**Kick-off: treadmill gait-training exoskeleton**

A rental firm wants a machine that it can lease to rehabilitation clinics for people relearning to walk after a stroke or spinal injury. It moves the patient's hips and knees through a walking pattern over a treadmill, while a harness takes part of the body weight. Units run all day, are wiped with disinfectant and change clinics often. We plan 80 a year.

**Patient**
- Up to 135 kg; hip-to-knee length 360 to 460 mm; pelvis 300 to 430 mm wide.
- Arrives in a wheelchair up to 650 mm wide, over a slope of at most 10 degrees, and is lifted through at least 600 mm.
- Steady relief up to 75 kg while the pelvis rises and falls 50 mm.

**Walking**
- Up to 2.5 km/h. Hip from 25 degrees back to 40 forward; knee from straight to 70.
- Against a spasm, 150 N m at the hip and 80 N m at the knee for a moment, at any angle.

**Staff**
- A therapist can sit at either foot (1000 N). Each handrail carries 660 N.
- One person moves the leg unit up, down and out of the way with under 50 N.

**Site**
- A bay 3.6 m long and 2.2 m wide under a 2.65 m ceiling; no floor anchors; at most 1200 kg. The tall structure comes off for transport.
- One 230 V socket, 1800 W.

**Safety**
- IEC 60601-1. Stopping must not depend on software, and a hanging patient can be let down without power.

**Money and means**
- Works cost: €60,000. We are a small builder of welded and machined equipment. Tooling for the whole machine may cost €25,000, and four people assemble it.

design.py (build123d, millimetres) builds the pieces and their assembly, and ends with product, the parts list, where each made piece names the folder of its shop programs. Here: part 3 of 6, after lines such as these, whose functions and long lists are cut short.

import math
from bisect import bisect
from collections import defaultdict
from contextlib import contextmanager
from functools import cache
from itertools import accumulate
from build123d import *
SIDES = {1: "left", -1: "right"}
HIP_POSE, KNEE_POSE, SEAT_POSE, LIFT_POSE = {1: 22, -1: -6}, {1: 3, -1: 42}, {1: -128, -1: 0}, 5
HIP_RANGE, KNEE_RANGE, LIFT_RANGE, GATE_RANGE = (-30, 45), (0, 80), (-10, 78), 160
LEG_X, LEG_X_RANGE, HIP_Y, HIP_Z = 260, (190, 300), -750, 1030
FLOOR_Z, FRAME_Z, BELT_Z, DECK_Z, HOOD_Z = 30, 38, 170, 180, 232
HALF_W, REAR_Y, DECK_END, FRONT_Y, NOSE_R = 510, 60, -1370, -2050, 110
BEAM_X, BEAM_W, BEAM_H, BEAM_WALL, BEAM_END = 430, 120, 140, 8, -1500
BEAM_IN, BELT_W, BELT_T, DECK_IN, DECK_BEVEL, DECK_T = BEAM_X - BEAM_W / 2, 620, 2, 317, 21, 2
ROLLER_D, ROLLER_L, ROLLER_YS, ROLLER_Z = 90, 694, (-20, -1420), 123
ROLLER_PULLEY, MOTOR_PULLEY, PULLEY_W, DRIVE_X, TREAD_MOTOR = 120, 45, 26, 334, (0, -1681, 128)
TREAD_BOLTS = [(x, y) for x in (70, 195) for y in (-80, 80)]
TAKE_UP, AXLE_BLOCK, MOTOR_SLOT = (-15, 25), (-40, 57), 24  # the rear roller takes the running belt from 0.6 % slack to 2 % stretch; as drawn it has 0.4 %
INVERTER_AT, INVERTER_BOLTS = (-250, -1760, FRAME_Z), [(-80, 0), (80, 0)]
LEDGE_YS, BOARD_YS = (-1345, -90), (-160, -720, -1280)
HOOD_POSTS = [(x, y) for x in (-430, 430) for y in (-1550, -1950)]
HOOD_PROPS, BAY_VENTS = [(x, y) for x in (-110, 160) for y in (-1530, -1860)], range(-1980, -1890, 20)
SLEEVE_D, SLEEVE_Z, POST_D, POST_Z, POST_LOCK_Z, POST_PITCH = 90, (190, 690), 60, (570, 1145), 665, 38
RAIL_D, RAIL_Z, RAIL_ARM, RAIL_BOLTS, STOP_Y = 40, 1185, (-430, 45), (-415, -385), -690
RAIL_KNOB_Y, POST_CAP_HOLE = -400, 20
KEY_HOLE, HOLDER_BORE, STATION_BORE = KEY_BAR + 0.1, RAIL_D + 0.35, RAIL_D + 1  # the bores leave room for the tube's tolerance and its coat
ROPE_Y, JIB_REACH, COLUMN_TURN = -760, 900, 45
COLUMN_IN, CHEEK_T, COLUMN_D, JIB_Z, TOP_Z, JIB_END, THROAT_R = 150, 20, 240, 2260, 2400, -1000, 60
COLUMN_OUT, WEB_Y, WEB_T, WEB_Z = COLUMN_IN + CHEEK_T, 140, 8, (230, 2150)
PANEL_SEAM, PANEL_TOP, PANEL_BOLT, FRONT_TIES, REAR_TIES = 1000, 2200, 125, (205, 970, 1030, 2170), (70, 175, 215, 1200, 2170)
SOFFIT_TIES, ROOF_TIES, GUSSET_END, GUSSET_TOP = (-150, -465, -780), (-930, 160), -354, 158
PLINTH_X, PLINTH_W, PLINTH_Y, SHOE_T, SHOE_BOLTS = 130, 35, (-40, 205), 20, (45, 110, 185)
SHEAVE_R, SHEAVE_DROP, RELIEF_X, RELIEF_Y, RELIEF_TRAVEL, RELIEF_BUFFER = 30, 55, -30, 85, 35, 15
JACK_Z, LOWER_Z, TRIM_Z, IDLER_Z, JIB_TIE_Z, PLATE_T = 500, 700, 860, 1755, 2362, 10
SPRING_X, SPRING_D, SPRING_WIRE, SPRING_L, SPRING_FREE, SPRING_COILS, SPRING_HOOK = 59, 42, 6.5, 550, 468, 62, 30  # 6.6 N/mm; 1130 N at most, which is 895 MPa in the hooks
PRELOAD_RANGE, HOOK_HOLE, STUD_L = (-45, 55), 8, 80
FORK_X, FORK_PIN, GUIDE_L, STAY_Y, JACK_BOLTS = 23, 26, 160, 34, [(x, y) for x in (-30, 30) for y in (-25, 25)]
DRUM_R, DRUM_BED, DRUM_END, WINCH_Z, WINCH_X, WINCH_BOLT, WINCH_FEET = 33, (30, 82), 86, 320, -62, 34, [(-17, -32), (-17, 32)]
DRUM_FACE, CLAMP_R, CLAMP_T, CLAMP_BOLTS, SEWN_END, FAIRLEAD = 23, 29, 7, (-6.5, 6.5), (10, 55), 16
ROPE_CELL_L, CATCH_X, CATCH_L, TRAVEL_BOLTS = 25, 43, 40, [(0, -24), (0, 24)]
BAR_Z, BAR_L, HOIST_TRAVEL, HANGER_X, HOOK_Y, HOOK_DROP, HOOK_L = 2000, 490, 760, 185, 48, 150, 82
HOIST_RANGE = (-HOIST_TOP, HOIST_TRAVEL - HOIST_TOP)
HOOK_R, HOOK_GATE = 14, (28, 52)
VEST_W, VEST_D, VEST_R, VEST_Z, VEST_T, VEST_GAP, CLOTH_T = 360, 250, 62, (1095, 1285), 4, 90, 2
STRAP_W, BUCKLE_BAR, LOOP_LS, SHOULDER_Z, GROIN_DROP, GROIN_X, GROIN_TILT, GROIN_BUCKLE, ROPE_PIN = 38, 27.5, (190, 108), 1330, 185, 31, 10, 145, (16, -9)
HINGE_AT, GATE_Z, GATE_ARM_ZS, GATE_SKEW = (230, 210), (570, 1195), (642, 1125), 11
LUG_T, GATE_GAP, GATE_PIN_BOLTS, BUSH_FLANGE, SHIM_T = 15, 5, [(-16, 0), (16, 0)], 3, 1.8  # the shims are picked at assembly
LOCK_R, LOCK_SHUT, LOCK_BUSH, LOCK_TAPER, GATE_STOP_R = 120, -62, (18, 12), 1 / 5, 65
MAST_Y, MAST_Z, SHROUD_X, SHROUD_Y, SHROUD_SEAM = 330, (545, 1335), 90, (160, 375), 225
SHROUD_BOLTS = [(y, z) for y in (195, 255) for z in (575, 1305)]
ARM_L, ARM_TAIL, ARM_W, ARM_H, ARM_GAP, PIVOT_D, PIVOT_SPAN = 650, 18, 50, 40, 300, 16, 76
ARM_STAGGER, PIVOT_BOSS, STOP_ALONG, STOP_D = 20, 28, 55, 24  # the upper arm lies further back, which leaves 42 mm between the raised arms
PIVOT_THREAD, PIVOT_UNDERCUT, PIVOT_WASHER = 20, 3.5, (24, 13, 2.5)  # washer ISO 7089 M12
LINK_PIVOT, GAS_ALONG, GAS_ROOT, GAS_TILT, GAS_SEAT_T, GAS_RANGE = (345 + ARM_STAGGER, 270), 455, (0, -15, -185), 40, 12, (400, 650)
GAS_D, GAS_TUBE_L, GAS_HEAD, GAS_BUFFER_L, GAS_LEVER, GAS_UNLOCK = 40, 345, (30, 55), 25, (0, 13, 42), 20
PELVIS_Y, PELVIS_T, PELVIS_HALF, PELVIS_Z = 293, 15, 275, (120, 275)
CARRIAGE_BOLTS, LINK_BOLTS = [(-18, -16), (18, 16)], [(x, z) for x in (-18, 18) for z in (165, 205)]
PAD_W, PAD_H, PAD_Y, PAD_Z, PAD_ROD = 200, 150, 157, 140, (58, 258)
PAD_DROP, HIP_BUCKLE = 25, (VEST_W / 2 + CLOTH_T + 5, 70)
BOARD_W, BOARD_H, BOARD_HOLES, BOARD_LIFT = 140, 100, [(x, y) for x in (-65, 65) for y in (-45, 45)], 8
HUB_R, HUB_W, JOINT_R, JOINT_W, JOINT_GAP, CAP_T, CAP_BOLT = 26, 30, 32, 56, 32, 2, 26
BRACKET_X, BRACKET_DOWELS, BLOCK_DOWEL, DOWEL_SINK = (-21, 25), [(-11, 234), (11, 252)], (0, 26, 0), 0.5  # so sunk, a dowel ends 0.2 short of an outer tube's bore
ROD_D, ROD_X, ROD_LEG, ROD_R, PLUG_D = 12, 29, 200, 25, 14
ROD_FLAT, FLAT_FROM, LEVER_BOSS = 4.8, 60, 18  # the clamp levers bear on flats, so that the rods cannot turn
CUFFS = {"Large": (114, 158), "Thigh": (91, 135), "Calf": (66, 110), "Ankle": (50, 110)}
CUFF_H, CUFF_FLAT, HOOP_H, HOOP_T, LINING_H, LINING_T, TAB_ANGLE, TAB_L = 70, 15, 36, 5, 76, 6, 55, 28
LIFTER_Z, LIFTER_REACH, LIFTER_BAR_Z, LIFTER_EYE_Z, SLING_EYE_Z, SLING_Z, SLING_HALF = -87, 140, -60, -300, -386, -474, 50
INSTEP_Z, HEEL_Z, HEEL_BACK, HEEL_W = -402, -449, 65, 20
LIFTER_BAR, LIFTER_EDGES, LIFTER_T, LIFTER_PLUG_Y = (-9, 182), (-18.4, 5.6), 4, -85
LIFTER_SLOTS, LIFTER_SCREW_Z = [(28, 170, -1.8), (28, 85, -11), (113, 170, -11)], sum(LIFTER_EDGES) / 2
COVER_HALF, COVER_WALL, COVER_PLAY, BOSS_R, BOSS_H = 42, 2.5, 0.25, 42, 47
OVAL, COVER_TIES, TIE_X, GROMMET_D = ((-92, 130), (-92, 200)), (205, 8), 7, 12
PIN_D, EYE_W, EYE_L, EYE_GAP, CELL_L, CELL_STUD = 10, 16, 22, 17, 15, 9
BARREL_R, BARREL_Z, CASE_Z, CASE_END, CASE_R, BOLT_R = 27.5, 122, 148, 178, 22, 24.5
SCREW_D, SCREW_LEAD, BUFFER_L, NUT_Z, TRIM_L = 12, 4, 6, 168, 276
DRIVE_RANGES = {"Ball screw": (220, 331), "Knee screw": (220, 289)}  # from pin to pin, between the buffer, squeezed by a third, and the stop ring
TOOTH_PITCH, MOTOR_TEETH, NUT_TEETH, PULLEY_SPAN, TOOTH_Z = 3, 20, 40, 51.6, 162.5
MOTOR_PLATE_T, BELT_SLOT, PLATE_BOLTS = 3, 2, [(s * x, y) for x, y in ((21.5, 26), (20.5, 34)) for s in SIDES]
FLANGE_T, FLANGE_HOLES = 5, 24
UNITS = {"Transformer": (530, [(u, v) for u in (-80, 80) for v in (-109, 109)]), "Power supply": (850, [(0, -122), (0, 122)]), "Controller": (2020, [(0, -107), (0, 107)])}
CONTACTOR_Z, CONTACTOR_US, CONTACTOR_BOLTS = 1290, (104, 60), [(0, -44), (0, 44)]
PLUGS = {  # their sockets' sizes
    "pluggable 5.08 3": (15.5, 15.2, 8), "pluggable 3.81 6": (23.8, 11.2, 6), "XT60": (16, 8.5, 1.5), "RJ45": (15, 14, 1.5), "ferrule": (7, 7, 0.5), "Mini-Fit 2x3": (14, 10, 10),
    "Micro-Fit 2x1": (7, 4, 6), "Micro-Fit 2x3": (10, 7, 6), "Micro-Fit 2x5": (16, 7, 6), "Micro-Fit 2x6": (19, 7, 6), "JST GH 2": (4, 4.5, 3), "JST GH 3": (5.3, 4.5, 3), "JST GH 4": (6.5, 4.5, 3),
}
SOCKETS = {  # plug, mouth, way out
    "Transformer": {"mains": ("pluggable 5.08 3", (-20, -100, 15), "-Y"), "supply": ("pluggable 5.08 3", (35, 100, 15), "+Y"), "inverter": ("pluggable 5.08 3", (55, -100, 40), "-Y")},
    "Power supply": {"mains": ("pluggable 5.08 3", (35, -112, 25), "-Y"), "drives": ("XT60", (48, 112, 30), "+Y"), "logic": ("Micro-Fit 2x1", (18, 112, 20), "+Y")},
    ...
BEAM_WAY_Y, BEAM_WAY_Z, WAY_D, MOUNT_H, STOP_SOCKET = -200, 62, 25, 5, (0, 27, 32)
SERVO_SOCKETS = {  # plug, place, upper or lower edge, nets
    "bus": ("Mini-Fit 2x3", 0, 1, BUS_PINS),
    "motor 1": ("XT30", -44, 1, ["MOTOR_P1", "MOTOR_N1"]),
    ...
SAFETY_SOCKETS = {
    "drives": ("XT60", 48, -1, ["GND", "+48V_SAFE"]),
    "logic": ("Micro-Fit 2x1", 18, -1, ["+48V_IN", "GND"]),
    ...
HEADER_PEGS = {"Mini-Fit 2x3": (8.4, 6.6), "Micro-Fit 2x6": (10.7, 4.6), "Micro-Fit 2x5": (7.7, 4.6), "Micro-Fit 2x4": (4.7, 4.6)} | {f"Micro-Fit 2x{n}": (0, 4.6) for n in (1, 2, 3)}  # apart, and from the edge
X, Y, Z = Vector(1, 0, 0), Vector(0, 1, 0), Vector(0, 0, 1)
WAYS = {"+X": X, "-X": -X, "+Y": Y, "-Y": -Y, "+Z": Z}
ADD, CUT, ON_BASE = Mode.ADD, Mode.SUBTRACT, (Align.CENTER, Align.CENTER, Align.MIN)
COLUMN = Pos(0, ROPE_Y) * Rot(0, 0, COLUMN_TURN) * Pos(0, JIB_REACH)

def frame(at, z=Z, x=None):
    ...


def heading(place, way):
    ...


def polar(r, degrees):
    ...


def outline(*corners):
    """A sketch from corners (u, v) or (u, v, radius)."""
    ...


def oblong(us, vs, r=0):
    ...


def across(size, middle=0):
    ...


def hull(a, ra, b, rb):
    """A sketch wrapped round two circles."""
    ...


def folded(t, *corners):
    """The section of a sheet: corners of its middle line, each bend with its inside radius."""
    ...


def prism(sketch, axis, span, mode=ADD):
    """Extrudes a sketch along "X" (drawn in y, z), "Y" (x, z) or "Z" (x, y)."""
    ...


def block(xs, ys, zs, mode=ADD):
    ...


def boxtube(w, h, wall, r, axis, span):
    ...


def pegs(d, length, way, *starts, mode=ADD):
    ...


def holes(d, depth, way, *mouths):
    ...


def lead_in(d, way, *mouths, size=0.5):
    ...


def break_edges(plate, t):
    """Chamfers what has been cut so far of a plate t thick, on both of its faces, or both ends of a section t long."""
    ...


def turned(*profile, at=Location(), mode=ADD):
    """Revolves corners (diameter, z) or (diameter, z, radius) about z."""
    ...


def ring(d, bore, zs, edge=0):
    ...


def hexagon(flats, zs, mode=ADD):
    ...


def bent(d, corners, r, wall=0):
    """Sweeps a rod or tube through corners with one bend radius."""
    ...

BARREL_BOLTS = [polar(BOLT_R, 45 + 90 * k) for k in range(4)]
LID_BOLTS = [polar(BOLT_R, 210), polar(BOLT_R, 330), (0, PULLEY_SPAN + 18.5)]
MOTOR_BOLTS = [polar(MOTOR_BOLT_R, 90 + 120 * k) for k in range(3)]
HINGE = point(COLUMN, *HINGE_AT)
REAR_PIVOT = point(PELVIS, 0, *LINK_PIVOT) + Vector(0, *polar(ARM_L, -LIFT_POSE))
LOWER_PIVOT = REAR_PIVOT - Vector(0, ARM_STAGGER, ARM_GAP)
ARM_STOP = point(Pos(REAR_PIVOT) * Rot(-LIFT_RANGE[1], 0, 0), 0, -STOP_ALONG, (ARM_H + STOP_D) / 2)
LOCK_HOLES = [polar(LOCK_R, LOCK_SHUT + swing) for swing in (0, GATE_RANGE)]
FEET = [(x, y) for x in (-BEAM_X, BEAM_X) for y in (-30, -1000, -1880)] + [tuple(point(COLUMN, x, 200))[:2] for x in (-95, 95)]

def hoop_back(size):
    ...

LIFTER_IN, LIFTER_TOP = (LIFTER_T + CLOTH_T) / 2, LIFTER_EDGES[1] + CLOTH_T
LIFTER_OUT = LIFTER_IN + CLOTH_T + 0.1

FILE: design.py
def make_spring_plug():
    """The spring's hook lies in its flat tongue, in a hole that is countersunk from both sides to the hook's curve."""
    eye, half = SPRING_HOOK + (SPRING_WIRE - HOOK_HOLE) / 2 + 0.1, 3
    with BuildPart() as plug:
        prism(outline((-10, 0), (10, 0), (10, eye + 10, 10), (-10, eye + 10, 10)), "X", across(20))
        for s in SIDES:
            block((s * half, s * 10), across(20), (21, eye + 10), CUT)
            lead_in(HOOK_HOLE, -X * s, (s * half, 0, eye), size=1.5)
        holes(HOOK_HOLE, 2 * half, X, (-half, 0, eye))
        holes(10, 19, Z, (0, 0))  # M10
    return plug.part


def make_crossbar():
    with BuildPart() as bar:
        boxtube(40, 55, 3, 5, "X", across(BAR_L))
        holes(WAY_D, 3, -Z, (0, 0, 27.5))
        holes(ROPE_PIN[0], 40, Y, (0, -20, ROPE_PIN[1]))
    return bar.part


def make_rope_pin():
    """It is pushed through the rope's sewn eye inside the crossbar, which rocks on it. A screw with thread locker keeps it in."""
    d = ROPE_PIN[0] - 0.1
    with BuildPart() as pin:
        turned((0, 22), (21, 22), (22, 21.5), (22, 20), (d, 20), (d, -19.3), (d - 1, -19.8), (8, -19.8), (8, 0), (0, 0))  # M8
    return pin.part


def make_rope_guide():
    with BuildPart() as guide:
        turned((FAIRLEAD, -8, 3), (WAY_D - 0.6, -8), (WAY_D, -7.7), (WAY_D, 0), (29, 0), (29, 2), (FAIRLEAD, 2, 5))
    return guide.part


def make_hanger():
    with BuildPart() as hanger:
        foot = -HOOK_DROP - 14
        prism(outline((-18, -27.5), (-HOOK_Y - 21, foot, 10), (-HOOK_Y + 10, foot, 10), (0, -70, 6), (HOOK_Y - 10, foot, 10), (HOOK_Y + 21, foot, 10), (18, -27.5)), "X", across(12))
        holes(11, 12, X, (-6, -HOOK_Y, -HOOK_DROP), (-6, HOOK_Y, -HOOK_DROP))
    return hanger.part


def make_carabiner():
    corners = [(HOOK_R, 0, -HOOK_GATE[0]), (HOOK_R, 0, 0), (-HOOK_R, 0, 0), (-HOOK_R, 0, -HOOK_L), (HOOK_R, 0, -HOOK_L), (HOOK_R, 0, -HOOK_GATE[1])]
    with BuildPart() as carabiner:
        bent(8, corners, HOOK_R)
    return carabiner.part


def make_carabiner_gate():
    """Gate and screw sleeve as one, without their hinge"""
    with BuildPart() as gate:
        ring(12, 0, (-HOOK_GATE[1], -HOOK_GATE[0]), 1.5)
    return gate.part


def turned_back(length):
    """Corners (along, up) of a strap's end that goes round a bar at 0, and lies back on the strap."""
    return [(0, -4, 2), (0, 4, 2), (15, 4, 6), (35, CLOTH_T - 3.9, 6), (length, CLOTH_T - 3.9)]


def round_waist(inset, t):
    """Corners of a band t thick that lies so far inside the harness's outline, from the left front round the back."""
    return [(u * (VEST_W / 2 - inset - t / 2), v * (VEST_D / 2 - inset - t / 2), VEST_R + CLOTH_T - inset - t) for u, v in ((1, -1), (1, 1), (-1, 1), (-1, -1))]


RING_Z, RING_SLOT, BUCKLE_ZS = BAR_Z - HOOK_DROP - HOOK_L + 0.2, 24, [VEST_Z[0] + z for z in (35, 95, 155)]
VEST_IN, WAIST_BUCKLE_Y = VEST_D / 2 - CLOTH_T - VEST_T, -VEST_D / 2 - 3
VEST = VEST_T, (VEST_GAP / 2, -VEST_IN - VEST_T / 2), *round_waist(CLOTH_T, VEST_T), (-VEST_GAP / 2, -VEST_IN - VEST_T / 2)
WAIST_END = [(BUCKLE_BAR + u, WAIST_BUCKLE_Y - v, *r) for u, v, *r in turned_back(85)]
WAIST_STRAP = CLOTH_T, *WAIST_END[::-1], *round_waist(0, CLOTH_T), *[(-x, *rest) for x, *rest in WAIST_END]
SHOULDER_STRAP = (CLOTH_T, *[(v, SHOULDER_Z + BUCKLE_BAR - RING_Z + u, *r) for u, v, *r in turned_back(220)[::-1]],
                  *[(v, -RING_SLOT - 1 - u, *r) for u, v, *r in turned_back(120)])
BUCKLE_LOOP, HIP_LOOP = [(CLOTH_T, (BUCKLE_BAR + length, -4), *[(BUCKLE_BAR + u, *rest) for u, *rest in turned_back(80)]) for length in LOOP_LS]
GROIN_FRONT = 9 - VEST_IN
GROIN_STRAP = (CLOTH_T, (GROIN_FRONT - 8, 20), *[(y, GROIN_BUCKLE - BUCKLE_BAR, 2) for y in (GROIN_FRONT - 8, GROIN_FRONT)],
               (GROIN_FRONT, 0, 100), (VEST_IN - 1, 0, 100), (VEST_IN - 1, GROIN_DROP + 170))
GROIN_PAD = VEST_T, (GROIN_FRONT + 3, 108), (GROIN_FRONT + 3, 3, 96), (VEST_IN - 4, 3, 96), (VEST_IN - 4, 150)


def make_strap_ring():
    half = STRAP_W / 2
    with BuildPart() as link:
        prism(outline((-half - 9, -RING_SLOT - 10, 5), (half + 9, -RING_SLOT - 10, 5), (half + 9, -RING_SLOT + 8, 5), (0, 18, 12), (-half - 9, -RING_SLOT + 8, 5)), "X", across(3))
        holes(15, 3, X, (-1.5, 0, -3))
        prism(hull((-half, -RING_SLOT), 2.1, (half, -RING_SLOT), 2.1), "X", across(3), CUT)
    return link.part


def webbing(section, axis, width=STRAP_W):
    with BuildPart() as strap:
        prism(folded(*section), axis, across(width))
    return strap.part


def make_shoulder_strap():
    """Its upper end is bar-tacked round the ring; the lower one is pulled through the buckle to length."""
    return webbing(SHOULDER_STRAP, "Y")


def make_harness_belt():
    """Padded cloth, open at the front; the waist straps that are sewn round it carry the load."""
    return webbing(VEST, "Z", VEST_Z[1] - VEST_Z[0])


def make_waist_strap():
    """Both its ends are pulled tight through the buckle."""
    return webbing(WAIST_STRAP, "Z")


def make_buckle_loop():
    return webbing(BUCKLE_LOOP, "Y")


def make_hip_loop():
    return webbing(HIP_LOOP, "Y")


def make_groin_strap():
    return webbing(GROIN_STRAP, "X")


def make_groin_pad():
    return webbing(GROIN_PAD, "X", STRAP_W + 14)


PELVIS_END = [(HIP_BUCKLE[0] + v, HIP_BUCKLE[1] + 0.5 + BUCKLE_BAR + u, *r) for u, v, *r in ((70, 4), (0, 4, 2), (0, -4, 2))] + [(HIP_BUCKLE[0] - 4, HIP_Y + PAD_Y - 11 - ROPE_Y, 40)]
PELVIS_STRAP = CLOTH_T, *PELVIS_END, *[(-x, *rest) for x, *rest in PELVIS_END[::-1]]


def make_pelvis_strap():
    """It passes behind the back pad, and draws the harness against it from both sides."""
    return webbing(PELVIS_STRAP, "Z")


def buckle_half():
    """It lies toward +x; the webbing goes round the bar at its end."""
    prism(outline((0, -25), (BUCKLE_BAR + 8, -25, 6), (BUCKLE_BAR + 8, 25, 6), (0, 25)), "Z", across(4))
    prism(outline((0, -21), (18, -21, 6), (18, 21, 6), (0, 21)), "Z", (-2, 6))
    block((BUCKLE_BAR - 4, BUCKLE_BAR + 1.3), across(STRAP_W + 1), across(4), CUT)


def make_buckle():
    """Both halves as one, without the sliding bars that grip the webbing"""
    with BuildPart() as buckle:
        buckle_half()
        mirror(about=Plane.YZ)
        prism(oblong(across(16), across(56), 3), "Z", (0, 4))  # the two release tabs
    return buckle.part


def make_hip_tongue():
    """Without the prongs inside the socket"""
    with BuildPart() as tongue:
        buckle_half()
    return tongue.part


def make_hip_socket():
    with BuildPart() as socket:
        buckle_half()
        holes(14, 8, Z, (9, -24, -2), (9, 24, -2))
    return socket.part


# ---- Gate and parallelogram ----


LUG_ROOT, LUG_BACK = COLUMN_OUT - HINGE_AT[0], COLUMN_D - HINGE_AT[1]
LUG_ZS = GATE_Z[0] - 2 * LUG_T - BUSH_FLANGE, GATE_Z[1] + LUG_T + GATE_GAP


def hinge_holes():
    holes(PIVOT_D, LUG_T, Z, (0, 0))  # H7, in line with the other lug
    holes(5, LUG_T, Z, *GATE_PIN_BOLTS)


def make_gate_lug():
    with BuildPart() as lug:
        prism(outline((LUG_ROOT, -110), (35, -35, 35), (35, LUG_BACK, 30), (LUG_ROOT, LUG_BACK)), "Z", (0, LUG_T))
        hinge_holes()
    return lug.part


def make_gate_quadrant():
    """The upper lug. It takes the lock's taper pin when the gate is shut or open, and its slot ends the swing."""
    rim, first, last = LOCK_R + 22, LOCK_SHUT - 10, LOCK_SHUT + GATE_RANGE + 10
    with BuildPart() as quadrant:
        with BuildSketch():
            with BuildLine():
                CenterArc((0, 0), rim, first, last - first)
                Polyline(polar(rim, last), (LUG_ROOT, LUG_BACK), (LUG_ROOT, polar(rim, first)[1]), polar(rim, first))
            make_face()
            SlotArc(Edge.make_circle(GATE_STOP_R, start_angle=LOCK_SHUT, end_angle=LOCK_SHUT + GATE_RANGE), 18.6, mode=CUT)
        extrude(amount=LUG_T)
        break_edges(quadrant, LUG_T)
        hinge_holes()
        holes(LOCK_BUSH[0], LUG_T, Z, *LOCK_HOLES)  # H7
    return quadrant.part


def make_gate_disc():
    with BuildPart() as disc:
        ring(90, 22, (0, LUG_T))  # 22 H7, flanged bush
    return disc.part


def make_gate_tongue():
    with BuildPart() as tongue:
        prism(hull((0, 0), 45, (LOCK_R, 0), 22), "Z", (0, LUG_T))
        holes(22, LUG_T, Z, (0, 0))  # H7, flanged bush
        holes(12, LUG_T, Z, (GATE_STOP_R, 0))  # M12, stop screw
        holes(20, LUG_T, Z, (LOCK_R, 0))  # M20 x 1.5, index plunger
    return tongue.part


def make_gate_pin():
    with BuildPart() as pin:
        turned((0, 5), (43, 5), (44, 4.5), (44, 0), (PIVOT_D - 0.03, 0), (PIVOT_D - 0.03, -LUG_T - 20), (PIVOT_D - 2, -LUG_T - 21), (0, -LUG_T - 21))
        holes(5.5, 5, Z, *GATE_PIN_BOLTS)
    return pin.part

def make_gate_post():
    with BuildPart() as post:
        boxtube(55, 55, 4, 6, "Z", GATE_Z)
    return post.part


GATE_ARM_L = (-PIVOT_SPAN / 2 - HINGE.X) / math.cos(math.radians(GATE_SKEW))


def make_gate_arm():
    with BuildPart() as arm:
        boxtube(40, 90, 4, 6, "X", (27.5, GATE_ARM_L + 20))
        split(bisect_by=Plane((GATE_ARM_L, 0, 0), z_dir=(*polar(1, -GATE_SKEW), 0)), keep=Keep.BOTTOM)
    return arm.part


def make_gate_mast():
    with BuildPart() as mast:
        boxtube(60, 60, 4, 4, "Z", MAST_Z)
    return mast.part


def make_mast_plate():
    with BuildPart() as plate:
        block(across(8), (SHROUD_Y[0] + 8, MAST_Y + 15), MAST_Z)
        holes(PIVOT_D + 0.2, 8, X, *[p - X * 4 for p in (REAR_PIVOT, LOWER_PIVOT, ARM_STOP)])
        holes(5, 8, X, *[(-4, y, z) for y, z in SHROUD_BOLTS])
    return plate.part


def make_mast_cap():
    y0, y1 = SHROUD_Y
    with BuildPart() as cap:
        prism(outline((-SHROUD_X, y0, 6), (-31, y0), (-31, MAST_Y - 30), (31, MAST_Y - 30), (31, y0), (SHROUD_X, y0, 6), (SHROUD_X, y1, 62), (-SHROUD_X, y1, 62)), "Z", (0, 3))
    return cap.part


FRONT_SHROUD = 2, (SHROUD_X - 1, SHROUD_SEAM - 0.5), (SHROUD_X - 1, SHROUD_Y[0] + 1, 4), (56, SHROUD_Y[0] + 1)
REAR_SHROUD = 2, (SHROUD_X - 1, SHROUD_SEAM), (SHROUD_X - 1, SHROUD_Y[1] - 1, 40), (1 - SHROUD_X, SHROUD_Y[1] - 1, 40), (1 - SHROUD_X, SHROUD_SEAM)


def make_front_shroud():
    with BuildPart() as shroud:
        prism(folded(*FRONT_SHROUD), "Z", across(MAST_Z[1] - MAST_Z[0] - 2))
        break_edges(shroud, FRONT_SHROUD[0])
        holes(5.5, 2, -X, *[(SHROUD_X, y, z - sum(MAST_Z) / 2) for y, z in SHROUD_BOLTS[:2]])
    return shroud.part


def make_rear_shroud():
    with BuildPart() as shroud:
        prism(folded(*REAR_SHROUD), "Z", (MAST_Z[0] + 1, MAST_Z[1] - 1))
        for z in GATE_ARM_ZS:
            block((-SHROUD_X, -80), (SHROUD_SEAM, 316), across(96, z), CUT)
        break_edges(shroud, REAR_SHROUD[0])
        holes(5.5, 2 * SHROUD_X, X, *[(-SHROUD_X, y, z) for y, z in SHROUD_BOLTS[2:]])
    return shroud.part


def make_lift_arm():
    with BuildPart() as arm:
        boxtube(ARM_W, ARM_H, 3, 3, "Y", (-ARM_L - ARM_TAIL, ARM_TAIL))
        holes(PIVOT_BOSS + 0.2, ARM_W, X, (-ARM_W / 2, 0, 0), (-ARM_W / 2, -ARM_L, 0))
    return arm.part


def make_pivot_boss():
    """Welded through both walls of an arm and dressed flush, it carries two flanged bushes over their whole length."""
    with BuildPart() as boss:
        ring(PIVOT_BOSS, 22, across(ARM_W))  # H7, reamed after welding
    return boss.part


def make_gas_spring_seat():
    with BuildPart() as seat:
        block(across(60), across(30), (-GAS_SEAT_T, 0))
        holes(6, GAS_SEAT_T, -Z, (-FORK_X, 0), (FORK_X, 0))
    return seat.part


LINK_Y, LINK_D, LINK_Z = PELVIS_Y + PELVIS_T, 76, (LINK_PIVOT[1] - ARM_GAP - 35, LINK_PIVOT[1] + 35)
LINK_SECTION = [(-38, 0), (38, 0), (38, LINK_D), (30, LINK_D), (30, 8), (-30, 8), (-30, LINK_D), (-38, LINK_D)]


def make_front_link():
    with BuildPart() as link:
        prism(outline(*LINK_SECTION), "Z", LINK_Z)
        break_edges(link, LINK_Z[1] - LINK_Z[0])
        holes(PIVOT_D, PIVOT_SPAN, X, *[(-PIVOT_SPAN / 2, LINK_PIVOT[0] - LINK_Y - ahead, LINK_PIVOT[1] - drop) for ahead, drop in ((0, 0), (ARM_STAGGER, ARM_GAP))])  # H7
        holes(9, 8, Y, *[(x, 0, z) for x, z in LINK_BOLTS])
    return link.part


def make_pivot_pin():
    """Its shoulder is as long as the fork is wide. The nut draws the washer against it, so that the arm keeps its end play."""
    neck, end = -PIVOT_SPAN - PIVOT_UNDERCUT, -PIVOT_SPAN - PIVOT_THREAD
    with BuildPart() as pin:
        turned((0, 5), (23, 5), (24, 4.5), (24, 0), (PIVOT_D - 0.05, 0), (PIVOT_D - 0.05, 0.8 - PIVOT_SPAN), (PIVOT_D - 1, -PIVOT_SPAN), (9.5, -PIVOT_SPAN), (9.5, neck),
               (12, neck), (12, end + 1.3), (9.4, end), (0, end))  # M12
    return pin.part


def gas_spring_eye():
    pegs(22, EYE_W, X, (-EYE_W / 2, 0, 0))
    holes(PIN_D + 0.1, EYE_W, X, (-EYE_W / 2, 0, 0))


def make_gas_spring_tube():
    with BuildPart() as tube:
        turned((0, 7), (14, 7), (14, 30), (GAS_D, 30, 3), (GAS_D, GAS_TUBE_L, 3), (14.1, GAS_TUBE_L), (14.1, 45), (0, 45))
        gas_spring_eye()
    return tube.part


def make_gas_spring_rod():
    """With the release head, whose lever works the piston's valve through the hollow rod."""
    with BuildPart() as rod:
        ring(14, 0, (7, GAS_RANGE[0] - 50))
        ring(GAS_D, 0, GAS_HEAD, 1)
        gas_spring_eye()
        block(across(6.2), (5, GAS_D), across(16, GAS_LEVER[2]), CUT)
        pegs(4, 8, X, Vector(GAS_LEVER) - X * 4)
    return rod.part


def make_gas_spring_lever():
    """Shut, the spring is locked at any height. Pushed past centre, it stays open for walking."""
    with BuildPart() as lever:
        prism(hull((0, 0), 4.5, (80, 0), 4), "X", across(6))
        with Locations((0, 80, 0)):
            Sphere(12)
        holes(4.1, 6, X, (-3, 0, 0))
    return lever.part


# ---- Electrics ----


def circuit_board(headers):
    """With the holes for the pegs of its headers."""
    with BuildPart() as board:
        prism(oblong(across(BOARD_W), across(BOARD_H)), "Z", (0, 1.6))
        holes(3.2, 1.6, Z, *BOARD_HOLES)
        for plug, x, edge, nets in headers.values():
            if plug in HEADER_PEGS:
                apart, inset = HEADER_PEGS[plug]
                holes(3, 1.6, Z, *{(u, edge * (BOARD_H / 2 - inset)) for u in across(apart, x)})
    return board.part


def make_servo_board():
    return circuit_board(SERVO_SOCKETS)


def make_safety_board():
    return circuit_board(SAFETY_SOCKETS)


def sockets(name):
    for plug, mouth, out in SOCKETS[name].values():
        w, h, depth = PLUGS[plug]
        add(frame(mouth, WAYS[out], Y if "X" in out else X) * Solid.make_box(w, h, depth + 2, Plane((-w / 2, -h / 2, -depth))), mode=CUT)


def cased_unit(name, w, length, h, bolts):
    """A case on a mounting flange."""
    with BuildPart() as unit:
        prism(oblong(across(w), across(length), 4), "Z", (0, h))
        block(*[across(max(size, 2 * abs(reach) + 16)) for size, reach in zip((w, length), bolts[0])], (0, 3))
        holes(5.5, 3, Z, *bolts)
        sockets(name)
    return unit.part


def make_transformer():
    return cased_unit("Transformer", 200, 200, 84, UNITS["Transformer"][1])


def make_power_supply():
    return cased_unit("Power supply", 125, 224, 65, UNITS["Power supply"][1])


def make_contactor():
    return cased_unit("Contactor", 40, 70, 60, CONTACTOR_BOLTS)


def make_controller():
    return cased_unit("Controller", 200, 194, 60, UNITS["Controller"][1])


def make_inverter():
    return cased_unit("Inverter", 140, 180, 120, INVERTER_BOLTS)


def make_tie_mount():
    with BuildPart() as mount:
        prism(oblong(across(19), across(19), 2), "Z", (0, 1.5))
        block(across(11), across(8), (0, MOUNT_H))
        block(across(5), across(8), (1.5, 3.5), CUT)
    return mount.part


def make_mains_inlet():
    with BuildPart() as inlet:
        prism(oblong(across(52), across(32), 2), "Z", (0, 3))
        block(across(47.3), across(27.3), (-25, 0))
        prism(outline((-14.2, -2), (14.2, -2), (13, -8), (-13, -8)), "X", across(10))  # snap barbs
        block((-21, 3), across(17), (-14, 3), CUT)
        block((9, 20), across(18), (3, 6))
    return inlet.part


def make_stop_station():
    with BuildPart() as station:
        prism(outline((-27, -28, 27), (27, -28, 27), (27, 42, 8), (-27, 42, 8)), "Y", across(54))
        holes(STATION_BORE, 54, Y, (0, -27, (RAIL_D - STATION_BORE) / 2))
        holes(6, 28, -Z, (0, 0))
        holes(8, 1.5, -Y, STOP_SOCKET)
    return station.part


def make_stop_button():
    with BuildPart() as button:
        turned((0, 42), (22, 42), (22, 50), (34, 50), (34, 62, 6), (0, 62))
    return button.part


def make_cord_knob():
    with BuildPart() as knob:
        turned((4, 10), (12, 10), (34, -4, 4), (34, -14, 4), (4, -14))
    return knob.part


# ---- Standard parts ----

CAP_HEADS = {3: (5.5, 2.5), 4: (7, 3), 5: (8.5, 4), 6: (10, 5), 8: (13, 6), 10: (16, 8), 12: (18, 10)}  # head, key
PLUNGERS = {"Leg": (12, 10, 6, 8, 14, 25), "Post": (20, 33, 12, 12, 22, 33), "Gate": (20, 15, 12, 15, 22, 33)}  # thread, its length, pin, stroke, flats, knob
BUTTON_HEADS = {3: (5.7, 2), 4: (7.6, 2.5), 5: (9.5, 3), 6: (10.5, 4), 8: (14, 5)}


def shank(d, length):
    return (0, -length), (0.8 * d, -length), (d, 0.1 * d - length)


def make_cap_screw(d, length):
    head, key = CAP_HEADS[d]
    with BuildPart() as screw:
        turned(*shank(d, length), (d, 0), (head, 0), (head, 0.9 * d), (0.9 * head, d), (0, d))
        hexagon(key, (0.45 * d, d), CUT)
    return screw.part


def make_washer_screw():
    screw = make_cap_screw(3, 10)
    with BuildPart() as captive:
        add(Pos(0, 0, 0.5) * screw)
        ring(7, 0, (0, 0.5))
    return captive.part


def make_button_screw(d, length):
    head, key = BUTTON_HEADS[d]
    with BuildPart() as screw:
        turned(*shank(d, length), (d, 0), (head, 0), (head, 0.1 * d), (0.8 * head, 0.37 * d), (0.45 * head, 0.55 * d), (0, 0.55 * d))
        hexagon(key, (0.15 * d, d), CUT)
    return screw.part


def make_sunk_screw(d, length):
    with BuildPart() as screw:
        turned(*shank(d, length), (d, -0.62 * d), (2.24 * d, 0), (0, 0))
        hexagon(BUTTON_HEADS[d][1], (-0.45 * d, 0), CUT)
    return screw.part


def make_set_screw(d, length):
    with BuildPart() as screw:
        turned(*shank(d, length), (d, 0), (0, 0))
        hexagon(d / 2, (-0.39 * d, 0), CUT)
    return screw.part


def make_tapping_screw():
    with BuildPart() as screw:
        turned((0, -25), (1, -25), (4.8, -21.2), (4.8, 0), (9.1, 0), (9.1, 4, 2), (0, 4))
    return screw.part


def make_rivet(grip):
    with BuildPart() as rivet:
        turned((0, 2.4), (5, 2.4, 3), (7, 0), (4, 0), (4, -grip), (7, -grip), (5, -grip - 2.4, 3), (0, -grip - 2.4))
    return rivet.part


def make_grommet():
    with BuildPart() as ferrule:
        turned((GROMMET_D, COVER_WALL / 2), (15, COVER_WALL / 2), (15, 3, 1), (9, 3, 1), (9, -4.5), (11.4, -4.5), (13.4, -2.7), (GROMMET_D, -2.7))
    return ferrule.part


def make_slot_edging():
    with BuildPart() as edging:
        prism(hull((0, -30), 18, (0, 30), 18), "Z", (-WEB_T, 0))
        prism(hull((0, -30), 20, (0, 30), 20), "Z", (0, 1))
        prism(hull((0, -30), 16.8, (0, 30), 16.8), "Z", (-WEB_T, 1), CUT)
    return edging.part


def make_spring_stud():
    with BuildPart() as stud:
        ring(10, 0, (-STUD_L, 0), 0.8)
    return stud.part


def make_dowel(d, length):
    with BuildPart() as pin:
        ring(d, 0, (0, length), d / 10)
    return pin.part


def make_fork_pin():
    with BuildPart() as pin:
        turned((0, 1.5), (13, 1.5), (13, 0), (PIN_D - 0.01, 0), (PIN_D - 0.01, -HUB_W - 0.1), (8, -HUB_W - 0.1), (8, -HUB_W - 1.15), (PIN_D - 0.01, -HUB_W - 1.15), (PIN_D - 0.01, -HUB_W - 2.3), (9.4, -HUB_W - 2.6), (0, -HUB_W - 2.6))
    return pin.part


def make_e_clip():
    with BuildPart() as clip:
        ring(16, 8, (0, 1))
        block(across(6.5), (-9, 0), (0, 1), CUT)
    return clip.part


def make_nut(d, flats, height, insert=0):
    with BuildPart() as nut:
        hexagon(flats, (0, height))
        turned((0, 0), (flats, 0), (1.2 * flats, 1.2), (1.2 * flats, height - 1.2), (flats, height), (0, height), mode=Mode.INTERSECT)
        if insert:
            turned((0, height), (0.94 * flats, height), (0.8 * flats, height + insert), (0, height + insert))
        holes(d, height + insert, Z, (0, 0))
    return nut.part


def make_sleeve(d, bore, length, edge=0):
    with BuildPart() as sleeve:
        ring(d, bore, (0, length), edge)
    return sleeve.part


def make_flanged_bush(bore, d, length, flange, t=2):
    with BuildPart() as bush:
        turned((bore, -length), (d - 0.6, -length), (d, 0.3 - length), (d, 0), (flange, 0), (flange, t), (bore, t))  # sold oversize, and drawn as pressed in
    return bush.part


def make_standoff(d, flats, length):
    with BuildPart() as standoff:
        hexagon(flats, (0, length))
        turned(*shank(d, d + 3), (d, 0), (0, 0))
        holes(d, min(d + 4, length - 1), -Z, (0, 0, length))
    return standoff.part


def make_clamp_lever(stud):
    """Its origin is the stud's tip."""
    with BuildPart() as lever:
        turned((0, 0), (7, 0), (8, 0.5), (8, stud), (13, stud), (14, stud + 22, 3), (0, stud + 22))
        prism(outline((0, stud + 10), (46, stud + 24, 2), (46, stud + 31, 3), (0, stud + 20)), "Y", across(9))
    return lever.part


def make_plunger_body(size):
    d, length, pin, _, flats, _ = PLUNGERS[size]
    with BuildPart() as plunger:
        hexagon(flats, (0, d / 2))
        ring(d, 0, (-length, 12), 0.6)
        holes(pin + 0.06, length + 12, Z, (0, 0, -length))
    return plunger.part


def make_plunger_pin(size):
    _, length, d, stroke, flats, knob = PLUNGERS[size]
    tip, (nose, taper) = -length - stroke, (stroke - GATE_GAP, LOCK_TAPER) if size == "Gate" else (0.5, 2)
    with BuildPart() as pin:
        turned((0, tip), (d - nose * taper, tip), (d, tip + nose), (d, 12), (flats, 12), (flats, knob - 4, 2), (knob, knob - 2), (knob, knob + d, 3), (0, knob + d))
    return pin.part


def make_index_bush():
    (d, length), mouth = LOCK_BUSH, PLUNGERS["Gate"][2]
    with BuildPart() as bush:
        ring(d + 0.03, 0, (0, length), 0.5)
        turned((0, 0), (mouth, 0), (mouth - length * LOCK_TAPER, length), (0, length), mode=CUT)
    return bush.part


def make_levelling_foot():
    with BuildPart() as foot:
        turned((0, 0), (60, 0), (60, 6), (24, 14), (12, 14), (12, 49), (10, 50), (0, 50))
        hexagon(18, (14, FLOOR_Z))
    return foot.part


def make_catch_screw():
    """Its origin is the shoulder's end."""
    with BuildPart() as screw:
        turned(*shank(8, 13), (8, 0), (10, 0), (10, CATCH_L), (16, CATCH_L), (16, CATCH_L + 7), (0, CATCH_L + 7))
        hexagon(5, (CATCH_L + 3, CATCH_L + 7), CUT)
    return screw.part


def make_hole_plug():
    with BuildPart() as plug:
        turned((0, 1.5), (PLUG_D + 3, 1.5, 1), (PLUG_D + 3, 0), (PLUG_D + 0.04, 0), (PLUG_D + 0.04, -4), (PLUG_D - 1, -5), (PLUG_D - 3, -5), (PLUG_D - 3, 0), (0, 0))  # without its ribs
    return plug.part


def make_box_plug(w, h, wall, r):
    with BuildPart() as plug:
        prism(oblong(across(w), across(h), r), "Z", (0, 4))
        boxtube(w - 2 * wall, h - 2 * wall, 2, r - wall, "Z", (-12, 0))  # without the ribs that grip the tube
    return plug.part


def make_post_cap():
    d = POST_CAP_HOLE + 0.04
    with BuildPart() as cap:
        turned((0, 6), (POST_D - 4, 6, 4), (POST_D - 4, 0), (d, 0), (d, -5), (d - 1, -6), (d - 4, -6), (d - 4, 0), (0, 0))  # without its ribs
    return cap.part


def make_rail_knob():
    with BuildPart() as knob:
        turned((0, 0), (6.4, 0), (8, 0.8), (8, 20), (18, 20), (18, 30, 3), (50, 33, 3), (50, 45, 5), (20, 45), (18, 43), (0, 43))
        holes(14, 20, Z, *[(*polar(28, 360 * k / 7), 28) for k in range(7)])
    return knob.part


def make_rail_plug():
    with BuildPart() as plug:
        turned((0, 5), (RAIL_D, 5, 4), (RAIL_D, 0), (RAIL_D - 8, 0), (RAIL_D - 8, -14), (RAIL_D - 12, -14), (RAIL_D - 12, 0), (0, 0))  # without its ribs
    return plug.part


# ---- Layout: each copy's place, body and joins, in the order of assembly ----

PLACES, BODIES, JOINS, ORDER = defaultdict(list), defaultdict(list, frame=[]), [], [[]]
JOINTS, LOOPS, COUPLES, DRIVES, SPRINGS, TOOLS, NAMED = [], [], [], [], [], [], {}
HERE, FLIP = Location(), Rot(180, 0, 0)
WINCH_RANGE = [int(end / math.radians(DRUM_R)) for end in HOIST_RANGE]
HOISTED, UNLOCKED = {"winch": WINCH_RANGE[0]}, {"lift lock": GAS_UNLOCK}
WIDTH_RANGE = [120 * (end - LEG_X) for end in LEG_X_RANGE]


def vec(v):
    return [round(c, 5) for c in Vector(v)]


def usual_travel(piece):
    """A screw or pin travels its own length."""
    length = piece.rpartition("x")[2]
    return int(length) + 4 if length.isdigit() else 60


def put(piece, on, *places, way=Z, travel=None, too=False, in_place=None, along=None, beyond=None, **joins):
    """Adds copies to the body on. They come from way, in their own coordinates, and before that from beyond; too: together with the copy before."""
    names = []
    for place in places:
        PLACES[piece].append(place)
        names.append(f"{piece}-{len(PLACES[piece])}")
        for kind, others in joins.items():
            JOINS.extend([names[-1], other, kind] for other in ([others] if isinstance(others, str) else others))
        step = {"in_place": in_place} if in_place else {"along": along} if along else {"from": vec(heading(place, way)), "travel": travel or usual_travel(piece)}
        if beyond:
            step = {"path": [vec(Vector(step["from"]) * step["travel"]), vec(beyond)]}
        if too or len(names) > 1 and "from" in step and step["from"] == ORDER[-1][-1].get("from"):
            ORDER[-1][-1]["put"].append(names[-1])
        else:
            ORDER[-1].append({"put": names[-1:]} | (step if ORDER[-1] else {}))
    BODIES[on] += names
    return names if len(names) > 1 else names[0]


def copies(piece, shape):
    return [place * shape for place in PLACES[piece]]


@contextmanager
def group(name, way, travel=200, *beyond):
    """What is built aside, and then brought in as one."""
    ORDER.append([])
    yield
    steps = ORDER.pop()
    way_in = {"path": [vec(move) for move in (way * travel, *beyond)]} if beyond else {"from": vec(way), "travel": travel}
    ORDER[-1] += [{"group": name, "steps": steps}, {"put": ["@" + name]} | way_in]


def screws(piece, on, place, way, *seats, **how):
    return put(piece, on, *[place * frame(p, way) for p in seats], **how)


def joint(name, kind, on, moves, place, axis, span=None, **more):
    JOINTS.append({"name": name, "type": kind, "on": on, "moves": moves, "at": vec(place.position), "axis": vec(heading(place, axis))} | ({"range": list(span)} if span else {}) | more)


def loop(a, b, place):
    LOOPS.append({"between": [a, b], "at": vec(place.position), "axis": vec(heading(place, X))})


def from_pose(span, pose):
    return [end - pose for end in span]


def legs_at(hip, knee, sides=SIDES):
    return {f"{SIDES[s]} {name}": angle - pose[s] for s in sides for name, angle, pose in (("hip", hip, HIP_POSE), ("knee", knee, KNEE_POSE))}


def bearing(place, outer_on, inner_on, housing):
    """A 6004 pressed into its housing; gives the inner ring."""
    put("Bearing outer ring", outer_on, place, press=housing)
    return put("Bearing inner ring", inner_on, place, too=True)


def fork_pin(place, on, side=1):
    """A hardened pin through a fork; its head is on the given side, its E-clip on the other."""
    pin = put("Fork pin", on, place * frame(X * side * HUB_W / 2, X * side), travel=36)
    put("E-clip", on, place * frame(-X * side * (HUB_W / 2 + 0.1), -X * side, Z), way=Y, travel=12, snap=pin)


def plunger(size, name, on, place):
    put(size + " plunger body", on, place)
    pin = put(size + " plunger pin", name, place, too=True)
    joint(name, "slide", on, name, place, Z, (0, PLUNGERS[size][3]))
    return pin


def fit_treadmill():
    floor = put("Floor plate", "frame", Pos(0, 0, FLOOR_Z))
    beams = put("Side beam", "frame", *[Pos(s * BEAM_X, 0, FRAME_Z + BEAM_H / 2) for s in SIDES], weld=floor)
    put("Cross member", "frame", *[Pos(0, y, FRAME_Z + 15) for y in (REAR_Y - 30, -420, -1100)], weld=beams)
    for s, beam in zip(SIDES, beams):
        NAMED["beam", s] = beam
        put("Deck ledge", "frame", Pos(s * (BEAM_IN - 15), sum(LEDGE_YS) / 2, BELT_Z - BELT_T - 35), weld=beam)
        put("Axle block", "frame", *[Pos(s * (BEAM_IN - 10), y, ROLLER_Z) * Rot(0, 0, turn) for y, turn in zip(ROLLER_YS, (0, 180))], weld=beam)
    put("Hood post", "frame", *[Pos(*p) for p in HOOD_POSTS], weld=floor)
    put("Hood prop", "frame", *[Pos(*p) for p in HOOD_PROPS], weld=floor)
    put("Hood skirt", "frame", HERE, weld=floor)
    plinths = put("Column plinth", "frame", *[COLUMN * Pos(s * PLINTH_X, 0) for s in SIDES], weld=floor)
    gusset = put("Column gusset", "frame", COLUMN * Pos(-COLUMN_IN - CHEEK_T / 2, 0), way=-X, weld=floor)
    put("Column infill", "frame", HERE, weld=[gusset, NAMED["beam", -1], *plinths])
    put("Levelling foot", "frame", *[Pos(*p) for p in FEET], way=-Z)
    with group("column", Z):
        weld_column()
    for y in SHOE_BOLTS:
        for s in SIDES:
            put("Cap screw M12x40", "frame", COLUMN * Pos(s * PLINTH_X, y, GUSSET_TOP + SHOE_T), travel=96, beyond=heading(COLUMN, Y) * math.copysign(150, y - WEB_Y))
    put("Treadmill motor", "frame", Pos(TREAD_MOTOR))
    put("Treadmill rotor", "treadmill rotor", Pos(TREAD_MOTOR), too=True)
    screws("Cap screw M8x20", "frame", HERE, Z, *[(x, TREAD_MOTOR[1] + y, FRAME_Z + 12) for x, y in TREAD_BOLTS])
    put("Inverter", "frame", Pos(INVERTER_AT))
    screws("Button screw M5x10", "frame", Pos(INVERTER_AT) * Pos(0, 0, 3), Z, *INVERTER_BOLTS)


def fit_running_gear():
    motor, rotor = "Treadmill motor-1", "Treadmill rotor-1"
    put("Running deck", "frame", Pos(0, 0, BELT_Z - BELT_T))
    screws("Button screw M6x30", "frame", HERE, Z, *[(s * (BEAM_IN - 15), y, BELT_Z - BELT_T) for s in SIDES for y in BOARD_YS])
    tubes = []
    for name, on, y, out in zip(("idler", "belt"), ("rear roller", "front roller"), ROLLER_YS, SIDES):
        at = frame((0, y, ROLLER_Z), X)
        with group(on, Z):
            tubes.append(put("Roller tube", on, at))
            if name == "belt":
                pulley = put("Roller pulley", on, at * Pos(0, 0, DRIVE_X), press=tubes[-1])
            ends = [end * Pos(0, 0, ROLLER_L / 2) for end in (at, at * FLIP)]
            for end, hub in zip(ends, put("Roller hub", on, *ends, press=tubes[-1])):
                bearing(end * Pos(0, 0, -12), on, "frame", hub)
            put("Roller axle", "frame", Pos(0, y, ROLLER_Z), way=X)
            put("Axle washer", "frame", *ends)
        screws("Cap screw M8x70", "frame", HERE, Y * out, *[(s * (BEAM_IN - 10), y + AXLE_BLOCK[1] * out, ROLLER_Z) for s in SIDES])
        joint(name, "hinge", "frame", on, at, -Z)
    front = Pos(0, ROLLER_YS[1], ROLLER_Z)
    belt = put("Running belt", "frame", front, in_place="wound")  # both belts are endless, and are slipped on before rollers and deck are lowered in
    ribbed = put("Ribbed belt", "frame", Pos(DRIVE_X, 0) * front, in_place="wound")
    joint("treadmill rotor", "hinge", "frame", "treadmill rotor", Pos(230, 0) * Pos(TREAD_MOTOR), -X)
    COUPLES.extend([{"follows": "idler", "drive": "belt", "between": tubes, "belt": belt}, {"follows": "treadmill rotor", "drive": "belt", "between": [rotor, pulley], "belt": ribbed}])
    DRIVES.append({"joint": "belt", "by": [motor, rotor], "rated": 19, "peak": 38, "speed": 1085})


def weld_column():
    left = put("Console cheek", "frame", COLUMN * Pos(-COLUMN_IN - CHEEK_T / 2, 0))
    web = put("Column web", "frame", COLUMN * Pos(0, WEB_Y), way=X, weld=left)
    right = put("Gate cheek", "frame", COLUMN * Pos(COLUMN_IN + CHEEK_T / 2, 0), way=X, weld=web)
    for s, cheek in zip(SIDES, (right, left)):
        put("Column shoe", "frame", COLUMN * Pos(s * PLINTH_X, 0, GUSSET_TOP), way=-X * s, weld=cheek)
    put("Jack shelf", "frame", COLUMN * Pos(RELIEF_X, RELIEF_Y, JACK_Z), way=-Y, weld=web)
    put("Trim shelf", "frame", COLUMN * Pos(RELIEF_X, RELIEF_Y, TRIM_Z), way=-Y, weld=web)
    for turn, cheek in ((0, right), (180, left)):
        put("Panel tab", "frame", COLUMN * Pos(0, 9, PANEL_SEAM) * Rot(0, turn, 0), way=-Y, weld=cheek)
    ties = [((0, 9, z), -Y) for z in FRONT_TIES[::3]] + [((0, COLUMN_D - 5, z), Y) for z in REAR_TIES] + [((0, y, JIB_Z + 6), -Z) for y in SOFFIT_TIES] + [((0, y, TOP_Z - 5), Z) for y in ROOF_TIES]
    ties += [((0, y, JIB_TIE_Z + 20), Z) for y in (RELIEF_Y - SHEAVE_R, SHEAVE_R - JIB_REACH)]
    put("Column tie", "frame", COLUMN * Pos(0, RELIEF_Y, IDLER_Z + 20), way=-Y, weld=[left, right])
    put("Column tie", "frame", *[COLUMN * frame(at, out, X) for at, out in ties], weld=[left, right])
    for piece, z in zip(("Gate lug", "Gate quadrant"), LUG_ZS):
        put(piece, "frame", COLUMN * Pos(*HINGE_AT, z), way=X, weld=right)


def screw_of(name):
    return "Knee screw" if "knee" in name else "Ball screw"


def fit_eye(on, place):
    eye = put("Drive eye", on, place, way=-Z)
    put("Needle bearing", on, place * frame((-6, 0, 0), X), press=eye)


def linear_drive(name, at, length, case, rod, socket_turn=0):
    """The housing is the body case; the screw belongs to the body rod. All its threads are set with thread locker."""
    nut, rotor, motor_at, tip = name + " nut", name + " rotor", at * Pos(0, PULLEY_SPAN, CASE_Z), at * Pos(0, 0, length)
    housing = put("Drive housing", case, at)
    rings = [bearing(at * Pos(0, 0, z) * FLIP, case, nut, housing) for z in (CASE_Z, CASE_Z - 12)]
    sleeve = put("Nut sleeve", nut, at, press=rings)
    put("Lock nut", nut, at * Pos(0, 0, CASE_Z - 24) * FLIP)
    wheel = put("Nut pulley", nut, at * Pos(0, 0, TOOTH_Z), press=sleeve)
    with group(name + " motor", heading(at, -Z), 80):
        put("Motor plate", case, at * Pos(0, 0, CASE_Z))
        motor = put("Servo motor", case, motor_at, way=-Z)
        shaft = put("Servo shaft", rotor, motor_at, too=True)
        screws("Cap screw M3x8", case, motor_at * Pos(0, 0, MOTOR_PLATE_T), Z, *MOTOR_BOLTS)
        pinion = put("Motor pulley", rotor, at * Pos(0, PULLEY_SPAN, TOOTH_Z), press=shaft)  # it slides on, and its set screw bears on the flat
    screws("Washer screw M3x10", case, at * Pos(0, 0, CASE_Z), -Z, *PLATE_BOLTS)
    belt = put("Toothed belt", case, at * Pos(0, 0, TOOTH_Z), in_place="wound")  # endless; it is slipped on with the motor slid inward
    put("Motor cooler", case, motor_at * Pos(0, 0, -62), way=-Z, glue=motor)
    put("Belt lid", case, at * Pos(0, 0, CASE_END))
    screws("Button screw M3x6", case, at * Pos(0, 0, CASE_END + 1.5), Z, *LID_BOLTS)
    balls = put("Ball nut", nut, at * Pos(0, 0, NUT_Z))
    screw = put(screw_of(name), rod, tip * Pos(0, 0, -EYE_L), too=True)
    with group(name + " tail", heading(at, -Z), 120):
        put("Guide tube", case, at)
        sensor = put("Force sensor", case, at * Pos(0, 0, EYE_L) * Rot(0, 0, socket_turn), way=-Z)
        fit_eye(case, at)
    screws("Cap screw M3x12", case, at * Pos(0, 0, BARREL_Z - FLANGE_T), -Z, *BARREL_BOLTS)
    put("Screw buffer", rod, tip * Pos(0, 0, -EYE_L - BUFFER_L), press=screw)
    fit_eye(rod, tip * FLIP)
    joint(nut, "hinge", case, nut, at * Pos(0, 0, CASE_Z - 12), Z)
    joint(rotor, "hinge", case, rotor, motor_at, Z)
    COUPLES.extend([{"follows": nut, "drive": rod, "ratio": -360 / SCREW_LEAD, "between": [balls, screw], "unit": True}, {"follows": rotor, "drive": nut, "between": [pinion, wheel], "belt": belt}])
    NAMED[name] = dict(motor=motor, sensor=sensor)
    return [motor, shaft]


def strut(a, b, x):
    """The frame at pin a that points at pin b, and the length between them."""
    span = b.position - a.position
    return frame(a.position, span.normalized(), x), span.length


def leg_joint(name, s, place, upper, lower, fork, head, pins, motor_side, span, torques, speed):
    """Shaft, bearings, angle sensor and linear drive of a hip or a knee; place is the upper link's frame, head the lower link's."""
    rings = []
    for end in SIDES:
        put("Joint shim", lower, place * frame(X * end * HUB_W / 2, X * end))
        rings.append(bearing(place * frame(X * end * JOINT_GAP / 2, X * end), upper, lower, fork))
    shaft = put("Joint shaft", lower, place * frame((0, 0, 0), -X * s), press=rings)
    put("Set screw M5x10", lower, head * frame(Y * 20 * motor_side, Y * motor_side))
    outside, inside = [place * frame(X * end * JOINT_W / 2, X * end, Y * end) for end in (s, -s)]
    put("Bearing cap", upper, outside, inside)
    angle = put("Angle sensor", upper, inside * Pos(0, 0, CAP_T))
    put("Angle sensor shaft", lower, inside * Pos(0, 0, CAP_T), too=True, glue=shaft)
    for seat in (inside * Pos(0, 0, CAP_T + 2), outside * Pos(0, 0, CAP_T)):
        screws("Button screw M4x10", upper, seat, Z, (-CAP_BOLT, 0), (CAP_BOLT, 0))
    root, tip = pins
    at, length = strut(root, tip, X * motor_side)
    with group(name + " drive", heading(at, Y * motor_side)):
        by = linear_drive(name, at, length, name + " drive", name + " screw", 45 * s * motor_side)
    fork_pin(root, upper, -s)
    fork_pin(tip, lower, -s)
    joint(name, "hinge", upper, lower, place, X * motor_side, span)
    joint(name + " drive", "hinge", upper, name + " drive", root, X)
    joint(name + " screw", "slide", name + " drive", name + " screw", at * Pos(0, 0, CASE_END), Z, [round(end - length, 1) for end in DRIVE_RANGES[screw_of(name)]])
    loop(name + " screw", lower, tip)
    DRIVES.append({"joint": name, "by": by, "rated": torques[0], "peak": torques[1], "speed": speed})
    NAMED[name] |= dict(angle=angle, place=place)


def build_cuff(size, on, middle):
    """A cuff comes off its rod as one, with its clamp."""
    r, back = CUFFS[size][0], hoop_back(size)
    put("Cuff clamp", on, middle * Pos(0, back + 12))
    bow = put(size + " hoop", on, middle, way=-Y)
    screws("Button screw M4x12", on, middle, -Y, *[(0, back - HOOP_T, z) for z in (-10, 10)])
    put("Swivel plate", on, *[middle * frame(X * end * (r + CLOTH_T), X * end, Y) for end in SIDES], way=Y)
    strap = put(size + " cuff", on, middle, way=-Y)  # its webbing also runs through the plates' slots
    put("Cuff rivet", on, *[middle * frame(X * end * (r + CLOTH_T + 1.5 + HOOP_T), X * end) for end in SIDES], stake=[bow, strap])
    put(size + " pad", on, middle, travel=LINING_H + 4, glue=strap)


def dowel(length, on, piece, place, way, *mouths):
    """Dowels through a bonded block into the wall of its leg tube; a punch with a shoulder sets their depth."""
    put(f"Dowel 6x{length}", on, *[place * frame(p, way) * Pos(0, 0, -length - DOWEL_SINK) for p in mouths], press=piece)

def fit_cuff(size, s, on, place, block_piece, tube):
    """A block on the leg tube holds the right-angle rod; a clamp on the rod holds hoop and cuff."""
    inward, back, place = CUFFS[size][1], hoop_back(size), place * Rot(0, 90 - 90 * s, 0)
    clamp = put(block_piece, on, place, way=Z * s * (1 if size == "Thigh" else -1), glue=tube)
    dowel(12 if size == "Ankle" else 8, on, clamp, place, Y, BLOCK_DOWEL)
    put("Rod bush", on, place * frame((ROD_X, -26, 0), -Y), press=clamp)
    put("Hole plug", on, place * frame((0, -26, 0), -Y), travel=8, press=clamp)
    put("Cuff rod", on, place * Pos(ROD_X, back + 12), way=Y)
    put("Clamp lever", on, place * frame((ROD_X + ROD_FLAT, 0, 0), X, (0, 0.6, -0.8 * s)))
    middle = place * Pos(-inward, 0)
    with group(f"{SIDES[s]} {size.lower()} cuff", heading(place, -X)):
        build_cuff(size, on, middle)
    put("Clamp lever", on, middle * frame((0, back + 12 + ROD_FLAT, 0), Y, -Z * s))
    return middle


def fit_foot_lifter(s, on, shank, tube):
    arm = put("Lifter arm", on, shank * Pos(0, 0, LIFTER_Z), way=-Z, glue=tube)
    dowel(8, on, arm, shank * Pos(0, 0, LIFTER_Z), Y, BLOCK_DOWEL)
    put("Hole plug", on, *[shank * frame((9 * end, LIFTER_PLUG_Y, LIFTER_Z), X * end) for end in SIDES], travel=8, press=arm)
    bar = put("Lifter bar", on, shank * Pos(0, -LIFTER_REACH, LIFTER_BAR_Z) * Rot(0, 0, 90 + 90 * s), way=Y * s)
    screws("Button screw M6x12", on, shank, -Y, (0, -LIFTER_REACH - LIFTER_T / 2, LIFTER_BAR_Z + LIFTER_SCREW_Z))
    foot = shank * Pos(-s * CUFFS["Ankle"][1], -LIFTER_REACH)
    springs = {}
    for end, x in zip((-1, 1), across(2 * SLING_HALF + 6)):
        springs[end] = put("Lifter spring", on, foot * Pos(x, 0, LIFTER_EYE_Z), way=-Y)
        strap = put("Lifter strap", on, foot * Pos(x, 0, LIFTER_BAR_Z), in_place="tied", tie=[bar, springs[end]])
        put("Strap lock", on, foot * Pos(x, (LIFTER_IN + LIFTER_OUT) / 2, LIFTER_BAR_Z - 40), along=strap, tie=strap)
    with group(SIDES[s] + " foot sling", heading(foot, -Y), 260):
        sling = put("Foot sling", on, foot)
        put("Instep strap", on, foot, way=-Y, sew=sling)
        put("Heel strap", on, foot * Pos(0, 0, HEEL_Z), way=Y, sew=sling)
    for end in SIDES:
        put("Sling rivet", on, foot * frame((end * (SLING_HALF + 3.8), 0, SLING_EYE_Z), X * end), stake=[springs[end], sling])
